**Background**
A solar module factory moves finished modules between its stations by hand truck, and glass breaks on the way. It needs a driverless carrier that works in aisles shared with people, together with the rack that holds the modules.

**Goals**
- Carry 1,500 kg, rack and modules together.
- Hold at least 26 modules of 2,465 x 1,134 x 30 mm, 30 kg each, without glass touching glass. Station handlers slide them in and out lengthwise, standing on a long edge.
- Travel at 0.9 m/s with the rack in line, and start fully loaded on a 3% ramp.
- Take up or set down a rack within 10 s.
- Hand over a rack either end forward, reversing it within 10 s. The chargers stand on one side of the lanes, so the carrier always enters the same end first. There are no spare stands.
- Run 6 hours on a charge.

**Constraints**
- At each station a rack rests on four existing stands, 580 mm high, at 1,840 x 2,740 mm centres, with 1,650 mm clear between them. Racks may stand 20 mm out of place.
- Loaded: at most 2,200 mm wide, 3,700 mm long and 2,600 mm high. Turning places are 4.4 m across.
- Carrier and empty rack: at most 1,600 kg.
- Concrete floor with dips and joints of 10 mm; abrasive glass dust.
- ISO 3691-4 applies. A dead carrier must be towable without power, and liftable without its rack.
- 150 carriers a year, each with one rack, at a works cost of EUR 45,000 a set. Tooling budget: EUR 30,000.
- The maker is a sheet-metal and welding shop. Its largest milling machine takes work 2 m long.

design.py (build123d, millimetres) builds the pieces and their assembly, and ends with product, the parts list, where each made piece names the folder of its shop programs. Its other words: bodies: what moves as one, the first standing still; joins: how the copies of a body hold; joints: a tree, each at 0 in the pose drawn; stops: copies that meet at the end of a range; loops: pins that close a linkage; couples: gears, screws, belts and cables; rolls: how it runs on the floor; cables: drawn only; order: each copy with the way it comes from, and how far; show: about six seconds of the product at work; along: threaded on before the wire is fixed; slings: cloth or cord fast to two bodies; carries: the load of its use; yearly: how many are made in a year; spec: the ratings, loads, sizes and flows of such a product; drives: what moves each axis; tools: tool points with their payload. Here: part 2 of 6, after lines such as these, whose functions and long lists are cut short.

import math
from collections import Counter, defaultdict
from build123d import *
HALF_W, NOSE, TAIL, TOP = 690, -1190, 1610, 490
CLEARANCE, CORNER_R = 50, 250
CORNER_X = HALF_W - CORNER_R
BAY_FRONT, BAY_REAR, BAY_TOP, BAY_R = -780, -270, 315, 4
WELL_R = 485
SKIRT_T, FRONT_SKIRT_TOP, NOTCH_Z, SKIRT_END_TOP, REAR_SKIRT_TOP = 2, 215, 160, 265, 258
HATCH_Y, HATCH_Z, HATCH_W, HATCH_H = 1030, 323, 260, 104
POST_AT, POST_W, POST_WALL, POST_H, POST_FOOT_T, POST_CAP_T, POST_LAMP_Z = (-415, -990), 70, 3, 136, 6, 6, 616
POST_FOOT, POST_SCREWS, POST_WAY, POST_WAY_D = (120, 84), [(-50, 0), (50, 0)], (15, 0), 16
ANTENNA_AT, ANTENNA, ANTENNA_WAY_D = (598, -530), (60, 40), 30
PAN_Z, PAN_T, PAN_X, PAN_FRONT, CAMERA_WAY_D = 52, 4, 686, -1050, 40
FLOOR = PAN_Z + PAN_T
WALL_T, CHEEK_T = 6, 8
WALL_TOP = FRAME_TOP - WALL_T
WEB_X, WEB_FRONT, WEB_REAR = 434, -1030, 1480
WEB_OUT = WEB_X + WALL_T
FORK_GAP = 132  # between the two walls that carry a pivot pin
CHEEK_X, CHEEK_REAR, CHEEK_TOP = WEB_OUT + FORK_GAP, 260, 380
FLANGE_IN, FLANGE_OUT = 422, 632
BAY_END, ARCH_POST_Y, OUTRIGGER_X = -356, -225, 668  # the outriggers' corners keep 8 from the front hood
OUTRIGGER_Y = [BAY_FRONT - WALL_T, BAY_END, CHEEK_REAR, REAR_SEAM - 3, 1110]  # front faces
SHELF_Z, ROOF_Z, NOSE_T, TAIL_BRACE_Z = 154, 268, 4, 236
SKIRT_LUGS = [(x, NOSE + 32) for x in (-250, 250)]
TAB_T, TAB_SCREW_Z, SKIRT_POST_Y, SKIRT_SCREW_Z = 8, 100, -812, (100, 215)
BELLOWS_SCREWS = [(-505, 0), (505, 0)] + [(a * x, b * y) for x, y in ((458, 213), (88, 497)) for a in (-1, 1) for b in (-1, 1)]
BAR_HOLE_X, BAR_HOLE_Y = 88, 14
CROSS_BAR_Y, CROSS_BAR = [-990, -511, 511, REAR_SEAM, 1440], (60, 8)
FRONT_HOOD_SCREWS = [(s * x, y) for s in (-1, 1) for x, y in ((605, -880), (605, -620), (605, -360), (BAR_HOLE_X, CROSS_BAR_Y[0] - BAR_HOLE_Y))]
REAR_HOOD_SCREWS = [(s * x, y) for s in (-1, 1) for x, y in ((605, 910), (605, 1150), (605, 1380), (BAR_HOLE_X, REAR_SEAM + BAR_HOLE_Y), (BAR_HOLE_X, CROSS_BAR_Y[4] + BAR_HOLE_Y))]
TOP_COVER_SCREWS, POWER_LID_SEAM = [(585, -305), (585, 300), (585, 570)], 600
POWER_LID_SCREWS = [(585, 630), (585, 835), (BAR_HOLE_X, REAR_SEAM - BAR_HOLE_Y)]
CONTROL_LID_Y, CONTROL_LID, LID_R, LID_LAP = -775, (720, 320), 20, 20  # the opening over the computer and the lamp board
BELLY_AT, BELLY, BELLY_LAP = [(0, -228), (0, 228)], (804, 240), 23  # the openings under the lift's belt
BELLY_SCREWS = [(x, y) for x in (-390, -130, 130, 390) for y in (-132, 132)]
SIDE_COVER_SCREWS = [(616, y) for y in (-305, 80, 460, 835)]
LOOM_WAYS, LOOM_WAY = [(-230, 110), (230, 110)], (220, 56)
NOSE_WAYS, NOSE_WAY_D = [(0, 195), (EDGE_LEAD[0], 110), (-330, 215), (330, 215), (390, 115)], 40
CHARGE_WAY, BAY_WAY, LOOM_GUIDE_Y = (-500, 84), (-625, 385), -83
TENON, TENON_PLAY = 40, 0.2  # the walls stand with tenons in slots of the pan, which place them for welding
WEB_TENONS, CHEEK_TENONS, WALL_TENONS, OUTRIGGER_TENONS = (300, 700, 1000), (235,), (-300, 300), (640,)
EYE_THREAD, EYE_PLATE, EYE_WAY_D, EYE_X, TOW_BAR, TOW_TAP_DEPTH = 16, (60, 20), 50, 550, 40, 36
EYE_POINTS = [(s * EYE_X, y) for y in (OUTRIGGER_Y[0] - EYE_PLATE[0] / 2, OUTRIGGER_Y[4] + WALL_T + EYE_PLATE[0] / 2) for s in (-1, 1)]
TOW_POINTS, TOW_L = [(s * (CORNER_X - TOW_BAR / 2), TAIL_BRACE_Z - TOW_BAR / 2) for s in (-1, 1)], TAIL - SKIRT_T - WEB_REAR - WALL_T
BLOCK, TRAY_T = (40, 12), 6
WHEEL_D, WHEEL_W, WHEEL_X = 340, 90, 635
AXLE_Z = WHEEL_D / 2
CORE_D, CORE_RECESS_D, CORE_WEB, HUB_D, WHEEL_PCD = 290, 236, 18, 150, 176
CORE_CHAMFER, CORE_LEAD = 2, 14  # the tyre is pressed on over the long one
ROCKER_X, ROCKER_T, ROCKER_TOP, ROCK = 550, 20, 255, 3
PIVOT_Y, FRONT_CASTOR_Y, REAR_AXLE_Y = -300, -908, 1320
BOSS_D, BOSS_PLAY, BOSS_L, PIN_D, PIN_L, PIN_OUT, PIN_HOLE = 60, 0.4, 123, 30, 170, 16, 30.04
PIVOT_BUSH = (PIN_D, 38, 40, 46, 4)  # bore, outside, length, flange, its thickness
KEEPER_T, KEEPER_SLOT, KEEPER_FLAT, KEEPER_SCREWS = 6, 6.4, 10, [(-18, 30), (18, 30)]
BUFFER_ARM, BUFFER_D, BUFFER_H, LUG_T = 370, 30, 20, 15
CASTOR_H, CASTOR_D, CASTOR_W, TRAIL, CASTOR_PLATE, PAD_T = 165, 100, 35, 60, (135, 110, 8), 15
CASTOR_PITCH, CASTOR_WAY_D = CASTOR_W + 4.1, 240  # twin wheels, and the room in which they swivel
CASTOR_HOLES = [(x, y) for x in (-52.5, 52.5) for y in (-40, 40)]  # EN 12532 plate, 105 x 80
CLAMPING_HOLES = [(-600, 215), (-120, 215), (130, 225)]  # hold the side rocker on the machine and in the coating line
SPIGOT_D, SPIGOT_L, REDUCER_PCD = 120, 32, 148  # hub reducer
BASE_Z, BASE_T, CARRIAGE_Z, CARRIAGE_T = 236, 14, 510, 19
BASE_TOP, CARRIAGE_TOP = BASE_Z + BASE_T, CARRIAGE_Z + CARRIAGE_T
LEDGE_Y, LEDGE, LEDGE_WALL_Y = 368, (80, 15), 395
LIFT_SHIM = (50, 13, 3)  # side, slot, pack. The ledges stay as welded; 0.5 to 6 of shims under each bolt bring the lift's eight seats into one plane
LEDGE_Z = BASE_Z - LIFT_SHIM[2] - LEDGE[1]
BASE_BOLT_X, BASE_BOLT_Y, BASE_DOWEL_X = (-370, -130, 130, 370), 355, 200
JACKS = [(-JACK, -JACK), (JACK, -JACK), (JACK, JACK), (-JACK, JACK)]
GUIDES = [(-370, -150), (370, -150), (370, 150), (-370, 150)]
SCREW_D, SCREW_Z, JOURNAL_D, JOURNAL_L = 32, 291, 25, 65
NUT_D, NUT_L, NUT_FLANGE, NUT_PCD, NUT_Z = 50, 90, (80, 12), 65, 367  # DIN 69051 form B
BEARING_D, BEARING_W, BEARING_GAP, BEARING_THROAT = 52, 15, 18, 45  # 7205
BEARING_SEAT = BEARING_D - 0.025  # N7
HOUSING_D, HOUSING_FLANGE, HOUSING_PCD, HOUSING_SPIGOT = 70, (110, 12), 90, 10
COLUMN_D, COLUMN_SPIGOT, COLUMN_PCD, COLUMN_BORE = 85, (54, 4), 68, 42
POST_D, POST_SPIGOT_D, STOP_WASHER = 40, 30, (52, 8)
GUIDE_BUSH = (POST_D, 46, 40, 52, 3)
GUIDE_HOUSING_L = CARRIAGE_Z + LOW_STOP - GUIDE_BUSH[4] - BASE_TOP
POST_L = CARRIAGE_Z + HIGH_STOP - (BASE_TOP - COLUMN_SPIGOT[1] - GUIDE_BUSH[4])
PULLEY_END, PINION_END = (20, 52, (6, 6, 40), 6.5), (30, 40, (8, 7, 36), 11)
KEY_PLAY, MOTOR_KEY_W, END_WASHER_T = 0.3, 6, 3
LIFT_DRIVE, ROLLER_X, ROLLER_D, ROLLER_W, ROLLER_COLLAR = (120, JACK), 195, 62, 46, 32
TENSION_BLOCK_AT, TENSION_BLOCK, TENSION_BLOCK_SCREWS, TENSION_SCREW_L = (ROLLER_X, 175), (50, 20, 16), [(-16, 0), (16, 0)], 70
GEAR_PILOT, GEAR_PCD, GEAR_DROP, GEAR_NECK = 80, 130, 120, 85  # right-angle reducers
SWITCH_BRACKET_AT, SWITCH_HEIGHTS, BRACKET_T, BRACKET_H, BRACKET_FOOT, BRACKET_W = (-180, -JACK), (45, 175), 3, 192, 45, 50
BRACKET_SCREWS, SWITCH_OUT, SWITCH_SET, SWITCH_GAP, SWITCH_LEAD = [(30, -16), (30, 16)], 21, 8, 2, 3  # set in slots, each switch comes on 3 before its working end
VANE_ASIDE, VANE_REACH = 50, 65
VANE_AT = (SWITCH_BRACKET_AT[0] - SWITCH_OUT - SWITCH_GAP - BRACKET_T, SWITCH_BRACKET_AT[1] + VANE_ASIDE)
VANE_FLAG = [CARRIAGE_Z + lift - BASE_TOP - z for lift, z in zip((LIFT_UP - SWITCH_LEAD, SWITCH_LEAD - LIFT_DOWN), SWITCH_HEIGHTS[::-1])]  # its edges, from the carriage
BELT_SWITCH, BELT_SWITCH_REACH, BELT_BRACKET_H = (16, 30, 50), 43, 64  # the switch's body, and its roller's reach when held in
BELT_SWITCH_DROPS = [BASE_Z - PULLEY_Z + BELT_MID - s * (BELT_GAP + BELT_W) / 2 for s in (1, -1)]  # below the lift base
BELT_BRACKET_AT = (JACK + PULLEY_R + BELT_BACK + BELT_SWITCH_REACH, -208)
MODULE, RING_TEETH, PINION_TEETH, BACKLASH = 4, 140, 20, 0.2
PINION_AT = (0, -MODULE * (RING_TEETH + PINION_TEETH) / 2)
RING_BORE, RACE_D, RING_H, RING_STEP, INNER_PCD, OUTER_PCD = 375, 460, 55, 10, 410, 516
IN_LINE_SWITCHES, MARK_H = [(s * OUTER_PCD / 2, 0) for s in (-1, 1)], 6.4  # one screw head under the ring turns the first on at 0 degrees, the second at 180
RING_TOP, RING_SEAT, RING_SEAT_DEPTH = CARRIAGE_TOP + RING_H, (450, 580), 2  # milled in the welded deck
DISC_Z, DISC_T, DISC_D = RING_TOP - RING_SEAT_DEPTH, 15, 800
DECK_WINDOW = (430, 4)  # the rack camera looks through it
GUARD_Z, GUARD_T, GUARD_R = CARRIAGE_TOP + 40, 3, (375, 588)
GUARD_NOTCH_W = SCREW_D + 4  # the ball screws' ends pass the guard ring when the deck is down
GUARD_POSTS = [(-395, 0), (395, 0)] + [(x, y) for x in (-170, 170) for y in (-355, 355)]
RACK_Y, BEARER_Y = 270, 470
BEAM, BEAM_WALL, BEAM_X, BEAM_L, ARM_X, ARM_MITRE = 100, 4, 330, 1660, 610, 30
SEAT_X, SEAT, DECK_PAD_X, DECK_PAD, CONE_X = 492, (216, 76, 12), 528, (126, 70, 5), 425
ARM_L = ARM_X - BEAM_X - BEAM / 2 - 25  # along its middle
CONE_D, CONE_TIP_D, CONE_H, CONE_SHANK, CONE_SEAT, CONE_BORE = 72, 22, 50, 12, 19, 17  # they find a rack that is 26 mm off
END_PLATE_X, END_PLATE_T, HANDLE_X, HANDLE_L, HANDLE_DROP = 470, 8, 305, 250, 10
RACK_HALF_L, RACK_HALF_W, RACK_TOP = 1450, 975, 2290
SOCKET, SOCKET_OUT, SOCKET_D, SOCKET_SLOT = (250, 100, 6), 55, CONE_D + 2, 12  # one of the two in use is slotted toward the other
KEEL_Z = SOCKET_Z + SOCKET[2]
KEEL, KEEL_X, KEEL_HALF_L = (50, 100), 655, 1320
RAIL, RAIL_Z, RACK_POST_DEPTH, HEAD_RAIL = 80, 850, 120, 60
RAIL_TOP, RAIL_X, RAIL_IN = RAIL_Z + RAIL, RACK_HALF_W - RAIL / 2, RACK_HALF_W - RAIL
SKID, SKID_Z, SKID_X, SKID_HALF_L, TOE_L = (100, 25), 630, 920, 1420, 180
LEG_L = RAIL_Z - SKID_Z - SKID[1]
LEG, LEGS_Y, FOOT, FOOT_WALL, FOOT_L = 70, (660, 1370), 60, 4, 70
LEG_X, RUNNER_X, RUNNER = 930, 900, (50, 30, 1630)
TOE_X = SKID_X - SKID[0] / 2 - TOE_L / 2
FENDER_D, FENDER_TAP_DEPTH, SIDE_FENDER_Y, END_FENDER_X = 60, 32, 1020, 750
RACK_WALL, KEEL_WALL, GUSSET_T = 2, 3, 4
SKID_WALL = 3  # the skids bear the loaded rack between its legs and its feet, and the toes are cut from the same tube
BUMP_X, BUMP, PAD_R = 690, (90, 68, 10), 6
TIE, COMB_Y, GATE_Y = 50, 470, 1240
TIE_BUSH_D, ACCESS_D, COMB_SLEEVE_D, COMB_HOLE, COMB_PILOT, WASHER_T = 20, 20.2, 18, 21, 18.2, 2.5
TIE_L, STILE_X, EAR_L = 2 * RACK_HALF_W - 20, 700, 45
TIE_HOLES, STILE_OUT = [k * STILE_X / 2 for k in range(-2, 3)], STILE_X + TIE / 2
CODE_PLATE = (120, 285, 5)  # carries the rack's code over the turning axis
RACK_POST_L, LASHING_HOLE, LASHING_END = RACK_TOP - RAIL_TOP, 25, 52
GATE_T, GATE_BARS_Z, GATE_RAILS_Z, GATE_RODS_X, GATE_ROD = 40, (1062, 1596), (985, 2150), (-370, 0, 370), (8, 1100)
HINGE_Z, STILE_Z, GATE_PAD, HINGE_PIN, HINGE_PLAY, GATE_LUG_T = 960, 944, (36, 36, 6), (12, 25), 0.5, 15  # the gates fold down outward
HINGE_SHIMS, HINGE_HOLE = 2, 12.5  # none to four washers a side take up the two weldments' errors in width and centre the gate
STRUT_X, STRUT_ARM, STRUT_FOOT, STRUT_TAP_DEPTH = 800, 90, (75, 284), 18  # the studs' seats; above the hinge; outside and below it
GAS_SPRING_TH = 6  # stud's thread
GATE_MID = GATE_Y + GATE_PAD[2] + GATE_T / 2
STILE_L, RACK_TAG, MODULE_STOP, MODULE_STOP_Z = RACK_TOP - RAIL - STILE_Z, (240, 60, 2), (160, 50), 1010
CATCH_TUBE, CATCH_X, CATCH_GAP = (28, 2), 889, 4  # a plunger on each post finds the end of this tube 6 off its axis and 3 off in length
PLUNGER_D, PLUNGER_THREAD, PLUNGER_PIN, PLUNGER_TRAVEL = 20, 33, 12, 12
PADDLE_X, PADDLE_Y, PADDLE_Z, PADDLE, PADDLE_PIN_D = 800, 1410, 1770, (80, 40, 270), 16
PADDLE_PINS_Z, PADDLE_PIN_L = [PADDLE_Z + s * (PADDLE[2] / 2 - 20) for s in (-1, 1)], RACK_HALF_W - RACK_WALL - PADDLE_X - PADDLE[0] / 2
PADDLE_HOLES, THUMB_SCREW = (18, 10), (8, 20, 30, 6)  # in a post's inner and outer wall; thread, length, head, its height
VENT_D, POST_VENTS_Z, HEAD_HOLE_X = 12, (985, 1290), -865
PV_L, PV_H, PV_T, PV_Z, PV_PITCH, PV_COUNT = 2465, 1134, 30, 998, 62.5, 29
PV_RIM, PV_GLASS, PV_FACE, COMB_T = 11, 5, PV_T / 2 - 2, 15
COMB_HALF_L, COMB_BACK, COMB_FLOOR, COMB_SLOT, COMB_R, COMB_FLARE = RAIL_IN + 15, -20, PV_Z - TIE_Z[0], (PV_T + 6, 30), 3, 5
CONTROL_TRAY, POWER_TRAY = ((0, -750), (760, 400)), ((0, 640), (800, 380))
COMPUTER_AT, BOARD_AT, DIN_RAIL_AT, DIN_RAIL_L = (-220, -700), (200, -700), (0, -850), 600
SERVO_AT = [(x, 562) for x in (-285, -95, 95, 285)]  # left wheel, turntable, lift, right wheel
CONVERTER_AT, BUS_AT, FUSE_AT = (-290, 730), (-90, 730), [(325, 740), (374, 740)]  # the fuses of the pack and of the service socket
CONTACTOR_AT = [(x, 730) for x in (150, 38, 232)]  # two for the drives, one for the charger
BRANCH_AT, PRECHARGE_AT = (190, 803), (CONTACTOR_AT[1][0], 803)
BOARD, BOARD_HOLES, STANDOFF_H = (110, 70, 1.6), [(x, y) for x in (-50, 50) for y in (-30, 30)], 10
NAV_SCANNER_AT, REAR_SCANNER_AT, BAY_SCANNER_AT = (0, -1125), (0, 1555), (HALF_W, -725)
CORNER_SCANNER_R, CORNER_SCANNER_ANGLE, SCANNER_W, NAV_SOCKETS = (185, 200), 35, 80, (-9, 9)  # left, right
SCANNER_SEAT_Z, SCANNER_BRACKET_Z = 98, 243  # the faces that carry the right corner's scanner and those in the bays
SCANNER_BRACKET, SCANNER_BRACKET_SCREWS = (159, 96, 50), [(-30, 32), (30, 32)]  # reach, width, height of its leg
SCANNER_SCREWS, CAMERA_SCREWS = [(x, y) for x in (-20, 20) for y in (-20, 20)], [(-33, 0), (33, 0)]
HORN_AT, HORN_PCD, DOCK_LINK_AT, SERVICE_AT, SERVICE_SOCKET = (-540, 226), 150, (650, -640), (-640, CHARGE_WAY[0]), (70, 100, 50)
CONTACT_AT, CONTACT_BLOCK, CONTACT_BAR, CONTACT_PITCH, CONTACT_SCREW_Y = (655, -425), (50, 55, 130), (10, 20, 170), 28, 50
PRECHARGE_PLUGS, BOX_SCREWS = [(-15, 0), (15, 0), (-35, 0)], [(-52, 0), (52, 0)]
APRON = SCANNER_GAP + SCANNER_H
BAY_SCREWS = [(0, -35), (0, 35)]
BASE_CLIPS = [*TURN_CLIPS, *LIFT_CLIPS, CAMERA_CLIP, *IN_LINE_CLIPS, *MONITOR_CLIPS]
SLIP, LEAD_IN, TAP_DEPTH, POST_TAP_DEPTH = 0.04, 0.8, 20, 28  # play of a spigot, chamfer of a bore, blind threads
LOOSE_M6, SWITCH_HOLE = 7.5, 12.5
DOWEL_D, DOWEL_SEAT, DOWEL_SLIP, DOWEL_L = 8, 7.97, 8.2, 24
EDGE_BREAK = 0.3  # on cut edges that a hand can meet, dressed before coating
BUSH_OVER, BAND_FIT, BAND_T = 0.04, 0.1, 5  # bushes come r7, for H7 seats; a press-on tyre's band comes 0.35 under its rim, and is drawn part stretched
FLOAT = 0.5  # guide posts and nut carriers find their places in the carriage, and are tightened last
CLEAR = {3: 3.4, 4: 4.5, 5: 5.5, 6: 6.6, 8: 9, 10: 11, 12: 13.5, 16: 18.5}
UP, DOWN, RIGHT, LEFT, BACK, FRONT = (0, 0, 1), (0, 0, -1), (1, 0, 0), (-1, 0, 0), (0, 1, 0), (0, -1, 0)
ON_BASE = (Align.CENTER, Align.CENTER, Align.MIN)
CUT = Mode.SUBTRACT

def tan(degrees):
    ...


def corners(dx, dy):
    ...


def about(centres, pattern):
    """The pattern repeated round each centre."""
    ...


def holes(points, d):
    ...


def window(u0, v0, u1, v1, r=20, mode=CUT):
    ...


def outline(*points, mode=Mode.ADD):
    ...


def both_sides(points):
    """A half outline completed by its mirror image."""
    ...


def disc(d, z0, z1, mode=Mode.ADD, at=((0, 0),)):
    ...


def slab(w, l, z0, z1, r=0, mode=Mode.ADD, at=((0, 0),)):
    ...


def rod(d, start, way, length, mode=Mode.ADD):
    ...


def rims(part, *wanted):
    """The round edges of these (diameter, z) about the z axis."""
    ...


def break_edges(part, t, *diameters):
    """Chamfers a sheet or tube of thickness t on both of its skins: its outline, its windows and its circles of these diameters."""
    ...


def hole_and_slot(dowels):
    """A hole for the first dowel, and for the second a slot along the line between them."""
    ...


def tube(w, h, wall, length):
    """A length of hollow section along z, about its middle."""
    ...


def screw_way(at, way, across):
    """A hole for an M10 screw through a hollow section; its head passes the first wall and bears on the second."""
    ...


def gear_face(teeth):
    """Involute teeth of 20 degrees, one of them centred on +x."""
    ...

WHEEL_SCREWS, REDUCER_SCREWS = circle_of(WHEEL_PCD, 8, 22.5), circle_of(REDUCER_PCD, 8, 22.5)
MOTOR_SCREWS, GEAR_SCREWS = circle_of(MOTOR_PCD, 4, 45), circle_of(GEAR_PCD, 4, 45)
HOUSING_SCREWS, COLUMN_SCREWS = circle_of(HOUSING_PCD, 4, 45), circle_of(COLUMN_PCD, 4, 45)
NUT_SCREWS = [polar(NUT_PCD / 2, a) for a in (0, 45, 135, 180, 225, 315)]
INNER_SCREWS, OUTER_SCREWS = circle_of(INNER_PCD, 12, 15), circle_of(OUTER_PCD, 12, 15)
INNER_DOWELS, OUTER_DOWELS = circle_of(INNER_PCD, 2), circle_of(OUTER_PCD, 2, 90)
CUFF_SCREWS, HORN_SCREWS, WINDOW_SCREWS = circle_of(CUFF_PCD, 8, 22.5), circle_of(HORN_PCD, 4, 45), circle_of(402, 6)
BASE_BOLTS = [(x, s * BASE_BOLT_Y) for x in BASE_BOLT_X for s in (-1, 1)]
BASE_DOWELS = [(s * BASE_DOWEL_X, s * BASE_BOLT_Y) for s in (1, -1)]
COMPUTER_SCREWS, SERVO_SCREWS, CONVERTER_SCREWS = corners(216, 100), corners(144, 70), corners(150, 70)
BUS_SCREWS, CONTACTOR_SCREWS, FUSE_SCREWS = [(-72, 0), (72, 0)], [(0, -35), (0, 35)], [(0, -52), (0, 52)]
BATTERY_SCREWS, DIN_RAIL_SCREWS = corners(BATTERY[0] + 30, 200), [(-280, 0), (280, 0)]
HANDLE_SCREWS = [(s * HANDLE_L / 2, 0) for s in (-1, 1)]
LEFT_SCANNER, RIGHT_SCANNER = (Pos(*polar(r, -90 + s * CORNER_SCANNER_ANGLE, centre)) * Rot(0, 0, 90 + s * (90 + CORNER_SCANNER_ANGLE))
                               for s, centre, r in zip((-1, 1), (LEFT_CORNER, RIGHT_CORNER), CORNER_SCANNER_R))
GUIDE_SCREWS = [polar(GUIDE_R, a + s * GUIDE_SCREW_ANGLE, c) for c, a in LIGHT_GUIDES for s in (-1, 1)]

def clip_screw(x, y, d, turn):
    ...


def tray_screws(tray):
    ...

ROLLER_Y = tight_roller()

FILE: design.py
def make_post_foot():
    with BuildPart() as foot:
        with BuildSketch():
            RectangleRounded(*POST_FOOT, 8)
            holes(POST_SCREWS, 6)
            holes([POST_WAY], POST_WAY_D)
        extrude(amount=POST_FOOT_T)
    return foot.part


def make_post_cap():
    with BuildPart() as cap:
        with BuildSketch():
            RectangleRounded(POST_W, POST_W, 6)
            holes([(0, 0)], 18)
        extrude(amount=POST_CAP_T)
    return cap.part


def make_guard_ring():
    with BuildPart() as ring:
        with BuildSketch():
            Circle(GUARD_R[1])
            Circle(GUARD_R[0], mode=CUT)
            for jack in JACKS[:2]:  # notches at this jack and at the one across from it
                SlotCenterPoint((0, 0), jack, GUARD_NOTCH_W, mode=CUT)
            holes(GUARD_POSTS, CLEAR[6])
            holes(CUFF_SCREWS, CLEAR[5])
        extrude(amount=GUARD_T)
        break_edges(ring, GUARD_T, 2 * GUARD_R[1])
    return ring.part


def make_clamp_ring():
    with BuildPart() as ring:
        with BuildSketch():
            Circle(WELL_R + 34)
            Circle(WELL_R + 5, mode=CUT)
            holes(BELLOWS_SCREWS, 6)
        extrude(amount=GUARD_T)
    return ring.part


# ================================================================ chassis weldment
def tenons(places):
    for u in places:
        window(u - TENON / 2, PAN_Z + 1, u + TENON / 2, FLOOR, 0, Mode.ADD)


def tenon_slots(points, t, turn=0):
    with Locations(*points):
        Rectangle(TENON + TENON_PLAY, t + TENON_PLAY, rotation=turn, mode=CUT)


def make_floor_pan():
    with BuildPart() as pan:
        with BuildSketch():
            inset = HALF_W - PAN_X
            window(-PAN_X, NOSE + inset, PAN_X, TAIL - inset, CORNER_R - inset, Mode.ADD)
            window(-HALF_W, NOSE, HALF_W, PAN_FRONT, 0)
            for s in (-1, 1):
                holes([(s * ROCKER_X, y) for y in (FRONT_CASTOR_Y, REAR_AXLE_Y)], CASTOR_WAY_D)
                window(s * WEB_OUT, FRONT_CASTOR_Y, s * CHEEK_X, 210, 10)  # rocker
                window(s * ROCKER_X, -175, s * 2 * HALF_W, 175, 10)  # drive wheel
                window(s * 480, 320, s * 640, 820)
            window(-ROCKER_X, REAR_AXLE_Y - FORK_GAP / 2, ROCKER_X, REAR_AXLE_Y + FORK_GAP / 2, 0)  # rear rocker
            with Locations(*BELLY_AT):
                RectangleRounded(*BELLY, LID_R, mode=CUT)
            holes([(0, 0)], CAMERA_WAY_D)
            holes(CAMERA_SCREWS + about(BELLY_AT, BELLY_SCREWS), 4)
            holes(about([DOCK_LINK_AT, CONTACT_AT, SERVICE_AT], BAY_SCREWS), CLEAR[6])
            tenon_slots(both_sides([(WEB_X + WALL_T / 2, y) for y in WEB_TENONS]), WALL_T, 90)
            tenon_slots(both_sides([(CHEEK_X + CHEEK_T / 2, y) for y in CHEEK_TENONS]), CHEEK_T, 90)
            tenon_slots(both_sides([(x, y + WALL_T / 2) for x in OUTRIGGER_TENONS for y in OUTRIGGER_Y]), WALL_T)
            tenon_slots([(x, y) for x in WALL_TENONS for y in (WEB_FRONT - WALL_T / 2, -LEDGE_WALL_Y, LEDGE_WALL_Y, WEB_REAR + WALL_T / 2)], WALL_T)
        extrude(amount=PAN_T)
        break_edges(pan, PAN_T, CAMERA_WAY_D)
    return pan.part


def make_web():
    with BuildPart() as web:
        with BuildSketch():
            window(WEB_FRONT, FLOOR, WEB_REAR, WALL_TOP, 0, Mode.ADD)
            tenons(WEB_TENONS)
            window(-85, AXLE_Z - 85, 85, AXLE_Z + 85)  # drive motor, and the driver for its reducer's screws
            window(FRONT_CASTOR_Y - 55, 0, FRONT_CASTOR_Y + 55, 130)  # front castor
            window(REAR_AXLE_Y - 55, 0, REAR_AXLE_Y + 55, 295)  # rear rocker
            for opening in ((-980, 290, -830, 440), (-730, 350, -300, 440), (-730, 110, -535, 250), (450, 130, 810, 420), (920, 130, 1075, 420), (-200, 340, 200, 430)):
                window(*opening)
            holes([CHARGE_WAY], NOSE_WAY_D)
            holes([(PIVOT_Y, AXLE_Z)], PIN_HOLE)
        extrude(amount=WALL_T)
    return web.part


def make_cheek():
    """Outer wall of the rocker's fork, behind the drive wheel."""
    with BuildPart() as cheek:
        with BuildSketch():
            window(BAY_END + WALL_T, FLOOR, CHEEK_REAR, CHEEK_TOP, 0, Mode.ADD)
            tenons(CHEEK_TENONS)
            holes([(0, AXLE_Z)], 220)
            window(-110, 0, 110, AXLE_Z, 0)
            holes([(PIVOT_Y, AXLE_Z)], PIN_HOLE)
            holes(about([(PIVOT_Y, AXLE_Z)], KEEPER_SCREWS), 6)
        extrude(amount=CHEEK_T)
        break_edges(cheek, CHEEK_T)
    return cheek.part


def make_bay_wall():
    with BuildPart() as wall:
        with BuildSketch():
            window(BAY_FRONT, FLOOR, BAY_END, WALL_TOP, 0, Mode.ADD)
            holes(about([HORN_AT], HORN_SCREWS) + about([(BAY_SCANNER_AT[1], SCANNER_BRACKET_Z)], SCANNER_BRACKET_SCREWS), 5)
            holes([CHARGE_WAY, BAY_WAY], NOSE_WAY_D)
        extrude(amount=WALL_T)
    return wall.part


def make_outrigger():
    with BuildPart() as plate:
        with BuildSketch():
            outline((WEB_OUT, FLOOR), (PAN_X, FLOOR), (PAN_X, 256), (OUTRIGGER_X, 266), (OUTRIGGER_X, 436), (FLANGE_OUT, WALL_TOP), (WEB_OUT, WALL_TOP))
            tenons(OUTRIGGER_TENONS)
            window(2 * ROCKER_X - CHEEK_X, 0, CHEEK_X, 295, 10)
            holes([(ROCKER_X - 30, 400)], 70)
        extrude(amount=WALL_T)
        break_edges(plate, WALL_T)
    return plate.part


def make_front_bulkhead():
    with BuildPart() as plate:
        with BuildSketch():
            outline(*both_sides([(658, FLOOR), (658, ROOF_Z + NOSE_T), (WEB_OUT + 20, ROOF_Z + NOSE_T), (WEB_OUT + 20, WALL_TOP)]))
            tenons(WALL_TENONS)
            window(-400, 300, 400, 440)
            holes(NOSE_WAYS, NOSE_WAY_D)
        extrude(amount=WALL_T)
        break_edges(plate, WALL_T)
    return plate.part


def make_tail_bulkhead():
    with BuildPart() as plate:
        with BuildSketch():
            window(-WEB_OUT - 20, FLOOR, WEB_OUT + 20, WALL_TOP, 0, Mode.ADD)
            tenons(WALL_TENONS)
            window(-400, 100, 400, 440)
        extrude(amount=WALL_T)
    return plate.part


def make_pivot_bulkhead():
    with BuildPart() as plate:
        with BuildSketch():
            window(-WEB_X, FLOOR, WEB_X, 330, 0, Mode.ADD)
            for s in (-1, 1):
                window(s * 110, 115, s * 360, 255, 40)
            holes([(0, AXLE_Z)], PIN_HOLE)
            holes(about([(0, AXLE_Z)], KEEPER_SCREWS), 6)
        extrude(amount=CHEEK_T)
    return plate.part


def make_ledge_wall():
    with BuildPart() as plate:
        with BuildSketch():
            window(-WEB_X, FLOOR, WEB_X, LEDGE_Z, 0, Mode.ADD)
            tenons(WALL_TENONS)
            with Locations(*LOOM_WAYS):
                SlotOverall(*LOOM_WAY, mode=CUT)
        extrude(amount=WALL_T)
    return plate.part


def make_loom_guide():
    with BuildPart() as plate:
        with BuildSketch() as plan:
            window(-LOOM_WAY[0] / 2 - 10, FLOOR, LOOM_WAY[0] / 2 + 10, LOOM_WAYS[0][1] + LOOM_WAY[1] / 2 + 10, 0, Mode.ADD)
            fillet(plan.vertices().group_by(Axis.Y)[-1], LOOM_WAY[1] / 2 + 10)
            with Locations((0, LOOM_WAYS[0][1])):
                SlotOverall(*LOOM_WAY, mode=CUT)
        extrude(amount=WALL_T)
    return plate.part


def make_ledge():
    with BuildPart() as ledge:
        with BuildSketch():
            Rectangle(2 * WEB_X, LEDGE[0])
            holes([(x, BASE_BOLT_Y - LEDGE_Y) for x in BASE_BOLT_X], 12)
            holes([(BASE_DOWEL_X, BASE_BOLT_Y - LEDGE_Y)], DOWEL_SEAT)
        extrude(amount=LEDGE[1])
    return ledge.part


def make_lift_shim():
    side, slot, t = LIFT_SHIM
    with BuildPart() as shim:
        with BuildSketch():
            RectangleRounded(side, side, 4)
            with Locations((side / 2, 0)):
                SlotCenterToCenter(side, slot, mode=CUT)
        extrude(amount=t)
    return shim.part


def make_top_flange():
    screws = FRONT_HOOD_SCREWS + REAR_HOOD_SCREWS + TOP_COVER_SCREWS + POWER_LID_SCREWS + SIDE_COVER_SCREWS + BELLOWS_SCREWS
    screws += both_sides(about([POST_AT], POST_SCREWS))
    with BuildPart() as flange:
        with BuildSketch():
            outline((FLANGE_IN, WEB_FRONT - WALL_T), (570, WEB_FRONT - WALL_T), (FLANGE_OUT, -920), (FLANGE_OUT, 1420), (590, WEB_REAR + WALL_T), (FLANGE_IN, WEB_REAR + WALL_T))
            for y0, y1 in ((-740, -310), (310, 820), (910, 1070), (1210, 1400)):
                window(470, y0, 565, y1)
            holes([p for p in screws if p[0] > FLANGE_IN], 5)
            holes(EYE_POINTS[1::2], EYE_WAY_D + 6)
            holes([ANTENNA_AT], ANTENNA_WAY_D)
        extrude(amount=WALL_T)
    return flange.part


def make_cross_bar():
    with BuildPart() as bar:
        with BuildSketch():
            Rectangle(2 * FLANGE_IN, CROSS_BAR[0])
            holes(corners(2 * BAR_HOLE_X, 2 * BAR_HOLE_Y), 5)
        extrude(amount=CROSS_BAR[1])
    return bar.part


def make_post_bar():
    """The foremost cross bar, which also carries the sensor post."""
    post = [(POST_AT[0], POST_AT[1] - CROSS_BAR_Y[0])]
    with BuildPart() as bar:
        add(make_cross_bar())
        disc(5, 0, CROSS_BAR[1], CUT, about(post, POST_SCREWS[1:]))
        disc(POST_WAY_D, 0, CROSS_BAR[1], CUT, about(post, [POST_WAY]))
    return bar.part


def nose_plan():
    inset = HALF_W - PAN_X
    window(-PAN_X, NOSE + inset, PAN_X, 0, CORNER_R - inset, Mode.ADD)
    window(-HALF_W, WEB_FRONT - WALL_T, HALF_W, 1, 0)


def make_scanner_shelf():
    with BuildPart() as shelf:
        with BuildSketch():
            nose_plan()
            with Locations(RIGHT_SCANNER * Pos(4, SCANNER_W / 2)):  # wider on the socket's side
                RectangleRounded(SCANNER_W + 16, 2 * SCANNER_W + 8, 12, mode=CUT)
            with Locations(LEFT_SCANNER * Pos(0, -SCANNER_W / 2)):  # the hanging scanner's head dips into this on its way in
                SlotCenterToCenter(SCANNER_W, SCANNER_W - 12, rotation=90, mode=CUT)
            for x, y in about([NAV_SCANNER_AT], SCANNER_SCREWS[1::2]):  # the nose scanner's studs slide in to the ends of these
                with Locations((x, (y + NOSE) / 2)):
                    SlotCenterToCenter(y - NOSE, WALL_T, rotation=90, mode=CUT)
            holes(SKIRT_LUGS, 6)
        extrude(amount=WALL_T)
        break_edges(shelf, WALL_T)
    return shelf.part


def make_scanner_seat():
    with BuildPart() as seat:
        with BuildSketch():
            nose_plan()
            window(RIGHT_SCANNER.position.X - 55, NOSE, RIGHT_SCANNER.position.X + 55, 0, 0, Mode.INTERSECT)
            holes([RIGHT_SCANNER * Pos(*p) for p in SCANNER_SCREWS], CLEAR[5])
        extrude(amount=WALL_T)
    return seat.part


def make_scanner_bracket():
    """A scanner hangs under it, and its apron guards the scanner's body."""
    (reach, w, leg), t = SCANNER_BRACKET, BRACKET_T
    with BuildPart() as bracket:
        with BuildSketch(Plane.XZ) as section:
            outline((0, 0), (reach - t, 0), (reach - t, -APRON), (reach, -APRON), (reach, t), (t, t), (t, leg), (0, leg))
            for corner, r in (((t, t), t), ((0, 0), 2 * t), ((reach - t, 0), t), ((reach, t), 2 * t)):
                fillet(section.vertices().sort_by_distance((*corner, 0))[0], r)
        extrude(amount=w / 2, both=True)
        disc(CLEAR[5], 0, t, CUT, about([(BAY_SCANNER_AT[0] - CHEEK_X - WALL_T, 0)], SCANNER_SCREWS))
        for y, z in SCANNER_BRACKET_SCREWS:
            rod(CLEAR[5], (0, y, z), RIGHT, t, CUT)
    return bracket.part


def make_scanner_guard():
    """Closes the bracket's front, and props it against the bay's wall."""
    reach, corner = SCANNER_BRACKET[0] - BRACKET_T, 2 * BRACKET_T
    with BuildPart() as guard:
        with BuildSketch():
            outline((0, 0), (0, -APRON), (reach, -APRON), (reach, -corner), (reach - corner, 0))
        extrude(amount=BRACKET_T)
    return guard.part


def make_slot_roof():
    with BuildPart() as roof:
        with BuildSketch():
            nose_plan()
            holes(GUIDE_SCREWS, CLEAR[4])
            holes([LEFT_SCANNER * Pos(*p) for p in SCANNER_SCREWS], CLEAR[5])
        extrude(amount=NOSE_T)
        break_edges(roof, NOSE_T)
    return roof.part


def make_isolator_bracket():
    with BuildPart() as plate:
        with BuildSketch():
            window(OUTRIGGER_Y[3] + WALL_T, HATCH_Z - 40, OUTRIGGER_Y[4], HATCH_Z + 40, 0, Mode.ADD)
            holes([(HATCH_Y, HATCH_Z)], 22.3)
        extrude(amount=WALL_T)
    return plate.part


def make_tail_brace():
    """Backs the rear skirt above its window; the tail scanner hangs under its middle."""
    with BuildPart() as brace:
        with BuildSketch():
            window(-CORNER_X, WEB_REAR + WALL_T, CORNER_X, TAIL - SKIRT_T - 1, 0, Mode.ADD)
            for s in (-1, 1):
                window(s * SCANNER_W, WEB_REAR - 40, s * (CORNER_X - TOW_BAR), TAIL - 38)
            holes(about([REAR_SCANNER_AT], SCANNER_SCREWS), WALL_T)
        extrude(amount=WALL_T)
    return brace.part


def make_eye_plate():
    with BuildPart() as plate:
        with BuildSketch():
            Rectangle(EYE_PLATE[0], EYE_PLATE[0])
            holes([(0, 0)], EYE_THREAD)
        extrude(amount=EYE_PLATE[1])
    return plate.part


def make_tow_socket():
    with BuildPart() as socket:
        slab(TOW_BAR, TOW_BAR, 0, TOW_L)
        disc(EYE_THREAD, TOW_L - TOW_TAP_DEPTH, TOW_L, CUT)
    return socket.part


def make_cover_tab():
    with BuildPart() as tab:
        with BuildSketch() as plan:
            window(-30, FLOOR, 30, TAB_SCREW_Z + 18, 0, Mode.ADD)
            fillet(plan.vertices().group_by(Axis.Y)[-1], 6)
            holes([(0, TAB_SCREW_Z)], 6)
        extrude(amount=TAB_T)
    return tab.part


def make_skirt_post():
    half = OUTRIGGER_Y[0] - SKIRT_POST_Y
    with BuildPart() as post:
        with BuildSketch():
            window(-half, FLOOR, half, SKIRT_SCREW_Z[1] + 15, 0, Mode.ADD)
            holes([(0, z) for z in SKIRT_SCREW_Z], 6)
        extrude(amount=TAB_T)
    return post.part


def make_stop_lug():
    """Bridges a rocker's fork. The side rockers' buffers take the outer hole, the rear rocker's the middle one."""
    with BuildPart() as lug:
        with BuildSketch():
            Rectangle(FORK_GAP, 50)
            holes([(0, 0), (ROCKER_X - WEB_OUT - FORK_GAP / 2, 0)], 8)
        extrude(amount=LUG_T)
    return lug.part


def make_tray_block():
    with BuildPart() as block:
        slab(BLOCK[0], BLOCK[0], 0, BLOCK[1])
        disc(6, 0, BLOCK[1], CUT)
    return block.part


def make_control_tray():
    with BuildPart() as tray:
        with BuildSketch():
            with Locations(CONTROL_TRAY[0]):
                RectangleRounded(*CONTROL_TRAY[1], 10)
            holes(tray_screws(CONTROL_TRAY), LOOSE_M6)
            holes(about([COMPUTER_AT], COMPUTER_SCREWS) + about([DIN_RAIL_AT], DIN_RAIL_SCREWS), 4)
            holes(about([BOARD_AT], BOARD_HOLES), 3)
        extrude(amount=TRAY_T)
    return tray.part


def make_power_tray():
    """Spreads the heat of the servo drives and the converter."""
    with BuildPart() as tray:
        with BuildSketch():
            with Locations(POWER_TRAY[0]):
                RectangleRounded(*POWER_TRAY[1], 10)
            holes(tray_screws(POWER_TRAY), LOOSE_M6)
            holes(about(SERVO_AT, SERVO_SCREWS) + about([CONVERTER_AT], CONVERTER_SCREWS) + about([BUS_AT], BUS_SCREWS)
                  + about(CONTACTOR_AT, CONTACTOR_SCREWS) + about(FUSE_AT, FUSE_SCREWS) + about([BRANCH_AT, PRECHARGE_AT], BOX_SCREWS), 4)
        extrude(amount=TRAY_T)
    return tray.part


def make_lamp_board():
    with BuildPart() as board:
        with BuildSketch():
            Rectangle(*BOARD[:2])
            holes(BOARD_HOLES, 3.2)
        extrude(amount=BOARD[2])
    return board.part


# ================================================================ rockers and wheels
def make_side_rocker():
    seat = CASTOR_H + PAD_T
    with BuildPart() as rocker:
        with BuildSketch() as plan:
            outline((FRONT_CASTOR_Y - 60, seat), (FRONT_CASTOR_Y + 120, seat), (PIVOT_Y - 60, 105), (-70, 75), (70, 75), (180, 215), (180, ROCKER_TOP),
                    (PIVOT_Y - BUFFER_ARM - 40, ROCKER_TOP), (FRONT_CASTOR_Y - 60, seat + 35))
            fillet([v for v in plan.vertices() if v.X > FRONT_CASTOR_Y], 10)
            holes([(0, AXLE_Z)], SPIGOT_D)
            holes([(PIVOT_Y, AXLE_Z)], BOSS_D)
            holes(about([(0, AXLE_Z)], REDUCER_SCREWS), CLEAR[10])
            holes(CLAMPING_HOLES, CLEAR[6])
        extrude(amount=ROCKER_T)
        break_edges(rocker, ROCKER_T)
    return rocker.part


def make_rear_rocker():
    seat = CASTOR_H + PAD_T
    with BuildPart() as rocker:
        with BuildSketch() as plan:
            outline(*both_sides([(60, 105), (ROCKER_X - 120, seat), (ROCKER_X + 60, seat), (ROCKER_X + 60, seat + 35), (410, ROCKER_TOP)]))
            fillet([v for v in plan.vertices() if abs(v.X) < ROCKER_X], 10)
            holes([(0, AXLE_Z)], BOSS_D)
        extrude(amount=ROCKER_T)
    return rocker.part


def make_pivot_boss():
    d = BOSS_D - BOSS_PLAY
    with BuildPart() as boss:
        disc(d, -BOSS_L / 2, BOSS_L / 2)
        disc(PIVOT_BUSH[1], -BOSS_L / 2, BOSS_L / 2, CUT)
        chamfer(boss.edges().filter_by(GeomType.CIRCLE), 1)
    return boss.part


def make_pivot_pin():
    with BuildPart() as pin:
        disc(PIN_D, PIN_OUT - PIN_L, PIN_OUT)
        chamfer(pin.edges().filter_by(GeomType.CIRCLE), 1)
        slab(PIN_D, PIN_D, 0, KEEPER_SLOT, mode=CUT, at=[(0, KEEPER_FLAT + PIN_D / 2)])
    return pin.part


def make_keeper():
    with BuildPart() as keeper:
        with BuildSketch():
            window(-30, KEEPER_FLAT + 0.2, 30, 42, 3, Mode.ADD)
            holes(KEEPER_SCREWS, CLEAR[6])
        extrude(amount=KEEPER_T)
    return keeper.part


def make_castor_pad():
    with BuildPart() as pad:
        with BuildSketch():
            RectangleRounded(*CASTOR_PLATE[:2], 10)
            holes(CASTOR_HOLES, 10)
        extrude(amount=PAD_T)
    return pad.part

def make_wheel_core():
    with BuildPart() as core:
        disc(CORE_D, -WHEEL_W / 2, WHEEL_W / 2 - CORE_LEAD)
        chamfer(rims(core, (CORE_D, -WHEEL_W / 2)), CORE_CHAMFER)
        with Locations((0, 0, WHEEL_W / 2 - CORE_LEAD)):
            Cone(CORE_D / 2, CORE_D / 2 - CORE_CHAMFER, CORE_LEAD, align=ON_BASE)
        for s in (-1, 1):
            disc(CORE_RECESS_D, s * CORE_WEB / 2, s * WHEEL_W / 2, CUT)
        disc(HUB_D, -CORE_WEB, CORE_WEB, CUT)  # H7 on the reducer's pilot
        for s in (-1, 1):
            chamfer(rims(core, (CORE_RECESS_D, s * WHEEL_W / 2)), 4)
            chamfer(rims(core, (HUB_D, s * CORE_WEB / 2)), 1)
        disc(CLEAR[10], -CORE_WEB, CORE_WEB, CUT, WHEEL_SCREWS)
    return core.part


def make_tread():
    with BuildPart() as tread:
        disc(WHEEL_D, -WHEEL_W / 2, WHEEL_W / 2)
        fillet(tread.edges().filter_by(GeomType.CIRCLE), 8)
        disc(CORE_D + 2 * BAND_T, -WHEEL_W / 2, WHEEL_W / 2, CUT)
    return tread.part


def make_tyre_band():
    with BuildPart() as band:
        disc(CORE_D + 2 * BAND_T, -WHEEL_W / 2, WHEEL_W / 2)
        disc(CORE_D - BAND_FIT, -WHEEL_W / 2, WHEEL_W / 2, CUT)
    return band.part


# ================================================================ lift and turntable
def lead_in(part, z, *diameters):
    """Chamfers the mouths of these bores on the face at z."""
    chamfer([e for e in part.edges().filter_by(GeomType.CIRCLE) if e.is_closed and abs(e.arc_center.Z - z) < 0.01 and round(2 * e.radius, 2) in diameters], LEAD_IN)


def make_lift_base():
    with BuildPart() as base:
        with BuildSketch():
            RectangleRounded(2 * FLANGE_IN - 8, 2 * BASE_BOLT_Y + 50, 20)
            window(-200, -190, 140, 170, 40)
            holes(JACKS, HOUSING_D)
            holes(GUIDES, COLUMN_SPIGOT[0])
            holes([LIFT_DRIVE], GEAR_PILOT)
            holes(about(JACKS, HOUSING_SCREWS) + about([LIFT_DRIVE], GEAR_SCREWS) + about([TENSION_BLOCK_AT], TENSION_BLOCK_SCREWS), CLEAR[8])
            holes(about(GUIDES, COLUMN_SCREWS), CLEAR[6])
            holes(BASE_BOLTS, CLEAR[12])
            holes(BASE_DOWELS, DOWEL_SLIP)
            holes(about([SWITCH_BRACKET_AT], BRACKET_SCREWS) + about([BELT_BRACKET_AT], [(-x, y) for x, y in BRACKET_SCREWS]), 6)
            holes([clip_screw(*clip) for clip in BASE_CLIPS], 5)
            with Locations((ROLLER_X, round(ROLLER_Y))):
                SlotCenterToCenter(40, 15, rotation=90, mode=CUT)
        extrude(amount=BASE_T)
        lead_in(base, BASE_T, HOUSING_D, COLUMN_SPIGOT[0], GEAR_PILOT)
    return base.part


def make_carriage():
    with BuildPart() as carriage:
        with BuildSketch() as plan:
            outline(*both_sides([(80, -405), (305, -335), (415, -180), (415, 180), (305, 335), (80, 405)]))
            fillet(plan.vertices(), 40)
            for s in (-1, 1):
                window(-110, s * 40, 110, s * 140, 40)
            holes(JACKS, COLUMN_SPIGOT[0])
            holes(GUIDES, POST_SPIGOT_D)
            holes([PINION_AT], GEAR_PILOT)
            holes(about(JACKS, COLUMN_SCREWS), CLEAR[6])
            holes(about([PINION_AT], GEAR_SCREWS), CLEAR[8])
            holes(INNER_SCREWS, 10)
            hole_and_slot(INNER_DOWELS)
            holes(GUARD_POSTS + about([VANE_AT], BRACKET_SCREWS), 6)
            holes(IN_LINE_SWITCHES, 12)
            holes(CAMERA_SCREWS, 4)
        extrude(amount=CARRIAGE_T)
        lead_in(carriage, 0, COLUMN_SPIGOT[0], POST_SPIGOT_D, GEAR_PILOT)
    return carriage.part


def make_bearing_housing():
    top, d = SCREW_Z - BASE_TOP, HOUSING_D - SLIP
    with BuildPart() as housing:
        disc(d, -HOUSING_SPIGOT, top)
        disc(HOUSING_FLANGE[0], 0, HOUSING_FLANGE[1])
        disc(BEARING_THROAT, -HOUSING_SPIGOT, top, CUT)
        disc(BEARING_SEAT, top - BEARING_W, top, CUT)
        disc(BEARING_SEAT, -HOUSING_SPIGOT, top - BEARING_W - BEARING_GAP, CUT)
        chamfer(rims(housing, *((a, z) for a in (d, BEARING_SEAT) for z in (top, -HOUSING_SPIGOT))), 1)
        disc(8, 0, HOUSING_FLANGE[1], CUT, HOUSING_SCREWS)
    return housing.part


def make_nut_carrier():
    top, spigot = CARRIAGE_Z - NUT_Z, COLUMN_SPIGOT[0] - FLOAT
    with BuildPart() as carrier:
        disc(COLUMN_D, 0, top)
        disc(spigot, top, top + COLUMN_SPIGOT[1])
        disc(COLUMN_BORE, 0, 2 * top, CUT)
        disc(NUT_D, 0, NUT_L - NUT_FLANGE[1] + 2, CUT)  # H7
        chamfer(rims(carrier, (COLUMN_D, 0), (COLUMN_D, top), (NUT_D, 0), (spigot, top + COLUMN_SPIGOT[1])), 1)
        disc(8, 0, TAP_DEPTH, CUT, NUT_SCREWS)
        disc(6, top - TAP_DEPTH, top, CUT, COLUMN_SCREWS)
    return carrier.part


def make_guide_housing():
    top, foot, spigot, seat = GUIDE_HOUSING_L, -COLUMN_SPIGOT[1], COLUMN_SPIGOT[0] - SLIP, GUIDE_BUSH[1]
    with BuildPart() as housing:
        disc(COLUMN_D, 0, top)
        disc(spigot, foot, 0)
        disc(COLUMN_BORE, foot, top, CUT)
        disc(seat, foot, foot + GUIDE_BUSH[2], CUT)  # H7
        disc(seat, top - GUIDE_BUSH[2], top, CUT)  # H7
        chamfer(rims(housing, (COLUMN_D, 0), (COLUMN_D, top), (spigot, foot), (seat, foot), (seat, top)), 0.8)
        disc(6, 0, TAP_DEPTH, CUT, COLUMN_SCREWS)
    return housing.part


def make_guide_post():
    top, spigot = CARRIAGE_T - 1, POST_SPIGOT_D - FLOAT
    with BuildPart() as post:
        disc(POST_D, -POST_L, 0)
        disc(spigot, 0, top)
        chamfer(rims(post, (POST_D, -POST_L), (spigot, top)), 1)
        disc(12, top - POST_TAP_DEPTH, top, CUT)
        disc(12, -POST_L, POST_TAP_DEPTH - POST_L, CUT)
    return post.part


def make_stop_washer():
    with BuildPart() as washer:
        with BuildSketch():
            Circle(STOP_WASHER[0] / 2)
            holes([(0, 0)], 12.5)
        extrude(amount=STOP_WASHER[1])
    return washer.part


def angle_bracket(height):
    t = BRACKET_T
    with BuildSketch(Plane.XZ) as section:
        outline((0, 0), (BRACKET_FOOT, 0), (BRACKET_FOOT, t), (t, t), (t, height), (0, height))
        fillet(section.vertices().sort_by_distance((t, t, 0))[0], t)
        fillet(section.vertices().sort_by_distance((0, 0, 0))[0], 2 * t)
    extrude(section.sketch, amount=BRACKET_W / 2, both=True)
    disc(CLEAR[6], 0, t, CUT, BRACKET_SCREWS)


def make_lift_vane():
    with BuildPart() as vane:
        angle_bracket(VANE_FLAG[1])
        with BuildSketch(Plane.YZ):
            window(0, VANE_FLAG[0], VANE_REACH, VANE_FLAG[1], 0, Mode.ADD)
        extrude(amount=BRACKET_T)
    return vane.part


def make_switch_bracket():
    with BuildPart() as bracket:
        angle_bracket(BRACKET_H)
        with BuildSketch(Plane.YZ):
            with Locations(*((0, z) for z in SWITCH_HEIGHTS)):
                SlotCenterToCenter(SWITCH_SET, SWITCH_HOLE, rotation=90)
        extrude(amount=BRACKET_T, mode=CUT)
    return bracket.part


def make_belt_bracket():
    with BuildPart() as bracket:
        angle_bracket(BELT_BRACKET_H)
        for z in BELT_SWITCH_DROPS:
            rod(SWITCH_HOLE, (0, 0, z), RIGHT, BRACKET_T, CUT)
    return bracket.part


def make_tension_block():
    """Its screw pushes the tension roller along its slot, and backs it there."""
    w, l, h = TENSION_BLOCK
    with BuildPart() as block:
        Box(w, l, h)
        rod(8, (0, -l / 2, 0), BACK, l, CUT)
        disc(8, -h / 2, h / 2, CUT, TENSION_BLOCK_SCREWS)
    return block.part


def keyed_bore(end):
    d, hub, (key_w, key_h, _), seat = end
    reach = seat + key_h + KEY_PLAY
    disc(d, 0, hub, CUT)  # H7
    slab(reach, key_w, 0, hub, mode=CUT, at=[(reach / 2, 0)])


def make_pinion():
    d, hub = PINION_END[:2]
    with BuildPart() as pinion:
        extrude(gear_face(PINION_TEETH), amount=hub, dir=UP)
        disc(d, 0, hub, CUT)
        chamfer(rims(pinion, (d, 0), (d, hub)), LEAD_IN)
        keyed_bore(PINION_END)
    return pinion.part


# ================================================================ deck
def make_deck_disc():
    with BuildPart() as plate:
        with BuildSketch():
            Circle(DISC_D / 2)
            holes([(0, 0)], RING_BORE)
            holes(OUTER_SCREWS, CLEAR[10])
            hole_and_slot(OUTER_DOWELS)
            holes(WINDOW_SCREWS, 5)
        extrude(amount=DISC_T)
        chamfer(rims(plate, *((d, z) for d in (DISC_D, RING_BORE) for z in (0, DISC_T))), EDGE_BREAK)
        with BuildSketch():  # the slewing ring's seat
            Circle(RING_SEAT[1] / 2)
            Circle(RING_SEAT[0] / 2, mode=CUT)
        extrude(amount=RING_SEAT_DEPTH, mode=CUT)
    return plate.part


def make_deck_window():
    with BuildPart() as pane:
        with BuildSketch():
            Circle(DECK_WINDOW[0] / 2)
            holes(WINDOW_SCREWS, 6)
        extrude(amount=DECK_WINDOW[1])
    return pane.part


def make_deck_beam():
    with BuildPart() as beam:
        tube(BEAM, BEAM, BEAM_WALL, BEAM_L)
    return beam.part


def make_deck_tie():
    with BuildPart() as tie:
        tube(BEAM, BEAM, BEAM_WALL, 2 * BEAM_X - BEAM)
    return tie.part


def make_deck_arm():
    with BuildPart() as arm:
        tube(BEAM, BEAM, BEAM_WALL, 4 * ARM_L)
        split(bisect_by=Plane.XY)
        split(bisect_by=Plane((0, 0, ARM_L), z_dir=(tan(ARM_MITRE), 0, -1)))
    return arm.part


def make_deck_end_plate():
    with BuildPart() as plate:
        with BuildSketch() as plan:
            outline(*both_sides([(BEAM_X + BEAM / 2 + 10, -BEAM / 2), (END_PLATE_X, -25), (END_PLATE_X, BEAM / 2)]))
            fillet(plan.vertices(), 8)
            holes(about([(HANDLE_X, -HANDLE_DROP)], HANDLE_SCREWS), CLEAR[8])
        extrude(amount=END_PLATE_T)
    return plate.part


def make_seat_plate():
    with BuildPart() as plate:
        with BuildSketch():
            RectangleRounded(*SEAT[:2], 8)
            holes([(CONE_X - SEAT_X, 0)], 10)
        extrude(amount=SEAT[2])
    return plate.part


def make_deck_pad():
    with BuildPart() as pad:
        slab(*DECK_PAD[:2], 0, DECK_PAD[2], PAD_R)
    return pad.part


def make_locating_cone():
    with BuildPart() as cone:
        with BuildSketch(Plane.XZ):
            outline((0, 0), (CONE_D / 2, 0), (CONE_D / 2, CONE_SHANK), (CONE_TIP_D / 2, CONE_H), (0, CONE_H))
        revolve(axis=Axis.Z)
        disc(CLEAR[10], 0, CONE_H, CUT)
        disc(CONE_BORE, CONE_SEAT, CONE_H, CUT)
    return cone.part


# ================================================================ rack
def make_rack_side_rail():
    with BuildPart() as rail:
        tube(RAIL, RAIL, RACK_WALL, 2 * RACK_HALF_L)
        break_edges(rail, RACK_WALL)
    return rail.part


def make_rack_end_rail():
    with BuildPart() as rail:
        tube(RAIL, RAIL, RACK_WALL, 2 * RAIL_IN)
    return rail.part


def make_rack_top_rail():
    with BuildPart() as rail:
        tube(RAIL, RAIL, RACK_WALL, 2 * (RACK_HALF_L - RACK_POST_DEPTH))
        break_edges(rail, RACK_WALL)
    return rail.part


def make_rack_head_rail():
    with BuildPart() as rail:
        tube(HEAD_RAIL, HEAD_RAIL, RACK_WALL, 2 * RAIL_IN)
        rod(LASHING_HOLE, (0, 0, HEAD_HOLE_X), LEFT, HEAD_RAIL, CUT)
    return rail.part


def post_holes(inner):
    """The holes of a corner post whose inner wall faces this way along x: where each begins, its way and its diameter."""
    middle, y = (RACK_TOP + RAIL_TOP) / 2, RACK_HALF_L - RACK_POST_DEPTH / 2 - PADDLE_Y
    return ([((0, -RACK_POST_DEPTH / 2, s * (RACK_POST_L / 2 - LASHING_END)), BACK, LASHING_HOLE) for s in (-1, 1)]
            + [((inner * RAIL / 2, 0, z - middle), (-inner, 0, 0), VENT_D) for z in POST_VENTS_Z]
            + [((s * RAIL / 2, y, z - middle), (-s, 0, 0), d) for s, d in zip((inner, -inner), PADDLE_HOLES) for z in PADDLE_PINS_Z])


def make_rack_post():
    with BuildPart() as post:
        tube(RAIL, RACK_POST_DEPTH, RACK_WALL, RACK_POST_L)
        for at, way, d in post_holes(1):
            rod(d, at, way, RACK_WALL, CUT)
        break_edges(post, RACK_WALL, LASHING_HOLE, VENT_D, *PADDLE_HOLES)
    return post.part


def make_mirrored_rack_post():
    with BuildPart() as post:
        add(make_rack_post())
        mirror(about=Plane.YZ, mode=Mode.REPLACE)
    return post.part


def make_rack_leg():
    with BuildPart() as leg:
        tube(LEG, LEG, RACK_WALL, LEG_L)
    return leg.part


def make_rack_gusset():
    with BuildPart() as gusset:
        with BuildSketch():
            outline((0, 0), (150, 0), (150, 12), (12, LEG_L - 15), (0, LEG_L - 15))
        extrude(amount=GUSSET_T)
    return gusset.part


def make_rack_skid():
    with BuildPart() as skid:
        tube(*SKID, SKID_WALL, 2 * SKID_HALF_L)
        break_edges(skid, SKID_WALL)
        for s in (-1, 1):
            screw_way((0, -SKID[1] / 2, s * SIDE_FENDER_Y), BACK, SKID[1])
    return skid.part


def make_rack_toe():
    with BuildPart() as toe:
        tube(*SKID, SKID_WALL, TOE_L)
        screw_way((0, -SKID[1] / 2, END_FENDER_X - TOE_X), BACK, SKID[1])
    return toe.part


def make_rack_foot():
    with BuildPart() as foot:
        tube(FOOT, FOOT, FOOT_WALL, FOOT_L)
        rod(VENT_D, (0, 0, 0), FRONT, FOOT, CUT)
    return foot.part


def make_rack_runner():
    with BuildPart() as runner:
        tube(*RUNNER[:2], RACK_WALL, RUNNER[2])
        break_edges(runner, RACK_WALL)
    return runner.part


def make_rack_fender():
    with BuildPart() as fender:
        disc(FENDER_D, 0, LEG_L - 1)
        disc(10, 0, FENDER_TAP_DEPTH, CUT)
    return fender.part


def make_rack_bump_pad():
    with BuildPart() as pad:
        slab(*BUMP[:2], 0, BUMP[2], PAD_R)
    return pad.part


def make_rack_keel():
    with BuildPart() as keel:
        tube(*KEEL, KEEL_WALL, 2 * KEEL_HALF_L - 2 * KEEL[0])
    return keel.part


def make_rack_keel_end():
    with BuildPart() as end:
        tube(*KEEL, KEEL_WALL, 2 * KEEL_X + KEEL[0])
        break_edges(end, KEEL_WALL)
    return end.part


def make_rack_bearer():
    with BuildPart() as bearer:
        tube(KEEL[1], KEEL[1], KEEL_WALL, 2 * KEEL_X - KEEL[0])
        for s in (-1, 1):
            rod(CONE_D + SOCKET_SLOT, (0, 0, s * CONE_X), FRONT, KEEL[1], CUT)
    return bearer.part


def make_rack_socket(slot=0):
    with BuildPart() as socket:
        with BuildSketch():
            with Locations((SOCKET_OUT, 0)):
                RectangleRounded(*SOCKET[:2], 8)
            if slot:
                SlotCenterToCenter(slot, SOCKET_D, rotation=-math.degrees(math.atan2(BEARER_Y, CONE_X)), mode=CUT)
            else:
                Circle(SOCKET_D / 2, mode=CUT)
        extrude(amount=SOCKET[2])
    return socket.part


def make_rack_hanger():
    with BuildPart() as hanger:
        tube(TIE, TIE, KEEL_WALL, RAIL_TOP - KEEL_Z - KEEL[1])
    return hanger.part


def make_rack_tie():
    with BuildPart() as tie:
        tube(TIE, TIE, KEEL_WALL, TIE_L)
        break_edges(tie, KEEL_WALL)
        for z in TIE_HOLES:
            rod(ACCESS_D, (-TIE, 0, z), RIGHT, 2 * TIE, CUT)
    return tie.part


def make_tie_bush():
    with BuildPart() as bush:
        disc(TIE_BUSH_D, -TIE / 2, TIE / 2)
        disc(10, TIE / 2 - POST_TAP_DEPTH, TIE / 2, CUT)
    return bush.part


def make_comb():
    w, depth = COMB_SLOT
    with BuildPart() as slot:  # flared toward both faces, so that it leads a module's corner in
        with BuildSketch(Plane.XY.offset(COMB_FLARE)) as throat:
            window(-w / 2, COMB_FLOOR, w / 2, COMB_FLOOR + 2 * depth, COMB_R, Mode.ADD)
        extrude(amount=COMB_T / 2 - COMB_FLARE)
        extrude(throat.sketch, amount=-COMB_FLARE, taper=-45)
        mirror(about=Plane.XY.offset(COMB_T / 2))
    with BuildPart() as comb:
        with BuildSketch():
            window(-COMB_HALF_L, COMB_BACK, COMB_HALF_L, COMB_FLOOR + depth, 0, Mode.ADD)
            holes([(x, 0) for x in TIE_HOLES if x], COMB_HOLE)
            holes([(0, 0)], COMB_PILOT)
        extrude(amount=COMB_T)
        with GridLocations(PV_PITCH, 0, PV_COUNT, 1):
            add(slot.part, mode=CUT)
    return comb.part


def make_module_stop():
    """Stands out from the gate's stile, and holds back the three outer modules."""
    with BuildPart() as stop:
        with BuildSketch() as plan:
            window(0, -MODULE_STOP[1] / 2, MODULE_STOP[0], MODULE_STOP[1] / 2, 0, Mode.ADD)
            fillet(plan.vertices().group_by(Axis.X)[-1], 5)
        extrude(amount=WALL_T)
    return stop.part


def gate_lug(reach, half, hole):
    """A lug about its hole, welded on by its edge at x = reach."""
    with BuildSketch() as plan:
        window(-half, -half, reach, half, 0, Mode.ADD)
        fillet(plan.vertices().group_by(Axis.X)[0], half - 4)
        holes([(0, 0)], hole)
    extrude(plan.sketch, amount=GATE_LUG_T)


def make_hinge_lug():
    with BuildPart() as lug:
        gate_lug(GATE_MID - GATE_Y, 14, HINGE_HOLE)
    return lug.part


def make_catch_lug():
    with BuildPart() as lug:
        gate_lug(RACK_HALF_L - RACK_POST_DEPTH - GATE_MID, 22, PLUNGER_D)
    return lug.part


def make_strut_lug():
    with BuildPart() as lug:
        gate_lug(HINGE_Z - STRUT_FOOT[1] - SKID_Z - SKID[1], 14, GAS_SPRING_TH)
    return lug.part


def make_strut_boss():
    with BuildPart() as boss:
        disc(TIE_BUSH_D, STILE_X - TIE / 2 - STRUT_X, 0)
        disc(GAS_SPRING_TH, -STRUT_TAP_DEPTH, 0, CUT)
    return boss.part


def make_catch_tube():
    d, wall = CATCH_TUBE
    with BuildPart() as catch:
        disc(d, 0, CATCH_X - STILE_OUT)
        disc(d - 2 * wall, 0, CATCH_X - STILE_OUT, CUT)
    return catch.part


def make_gate_pad():
    with BuildPart() as pad:
        slab(*GATE_PAD[:2], 0, GATE_PAD[2], PAD_R)
    return pad.part


def make_code_plate():
    with BuildPart() as plate:
        slab(*CODE_PLATE[:2], 0, CODE_PLATE[2], 8)
    return plate.part


def make_gate_ear():
    with BuildPart() as ear:
        tube(GATE_T, TIE, RACK_WALL, EAR_L)
        rod(VENT_D, (0, 0, 0), LEFT, GATE_T, CUT)
    return ear.part
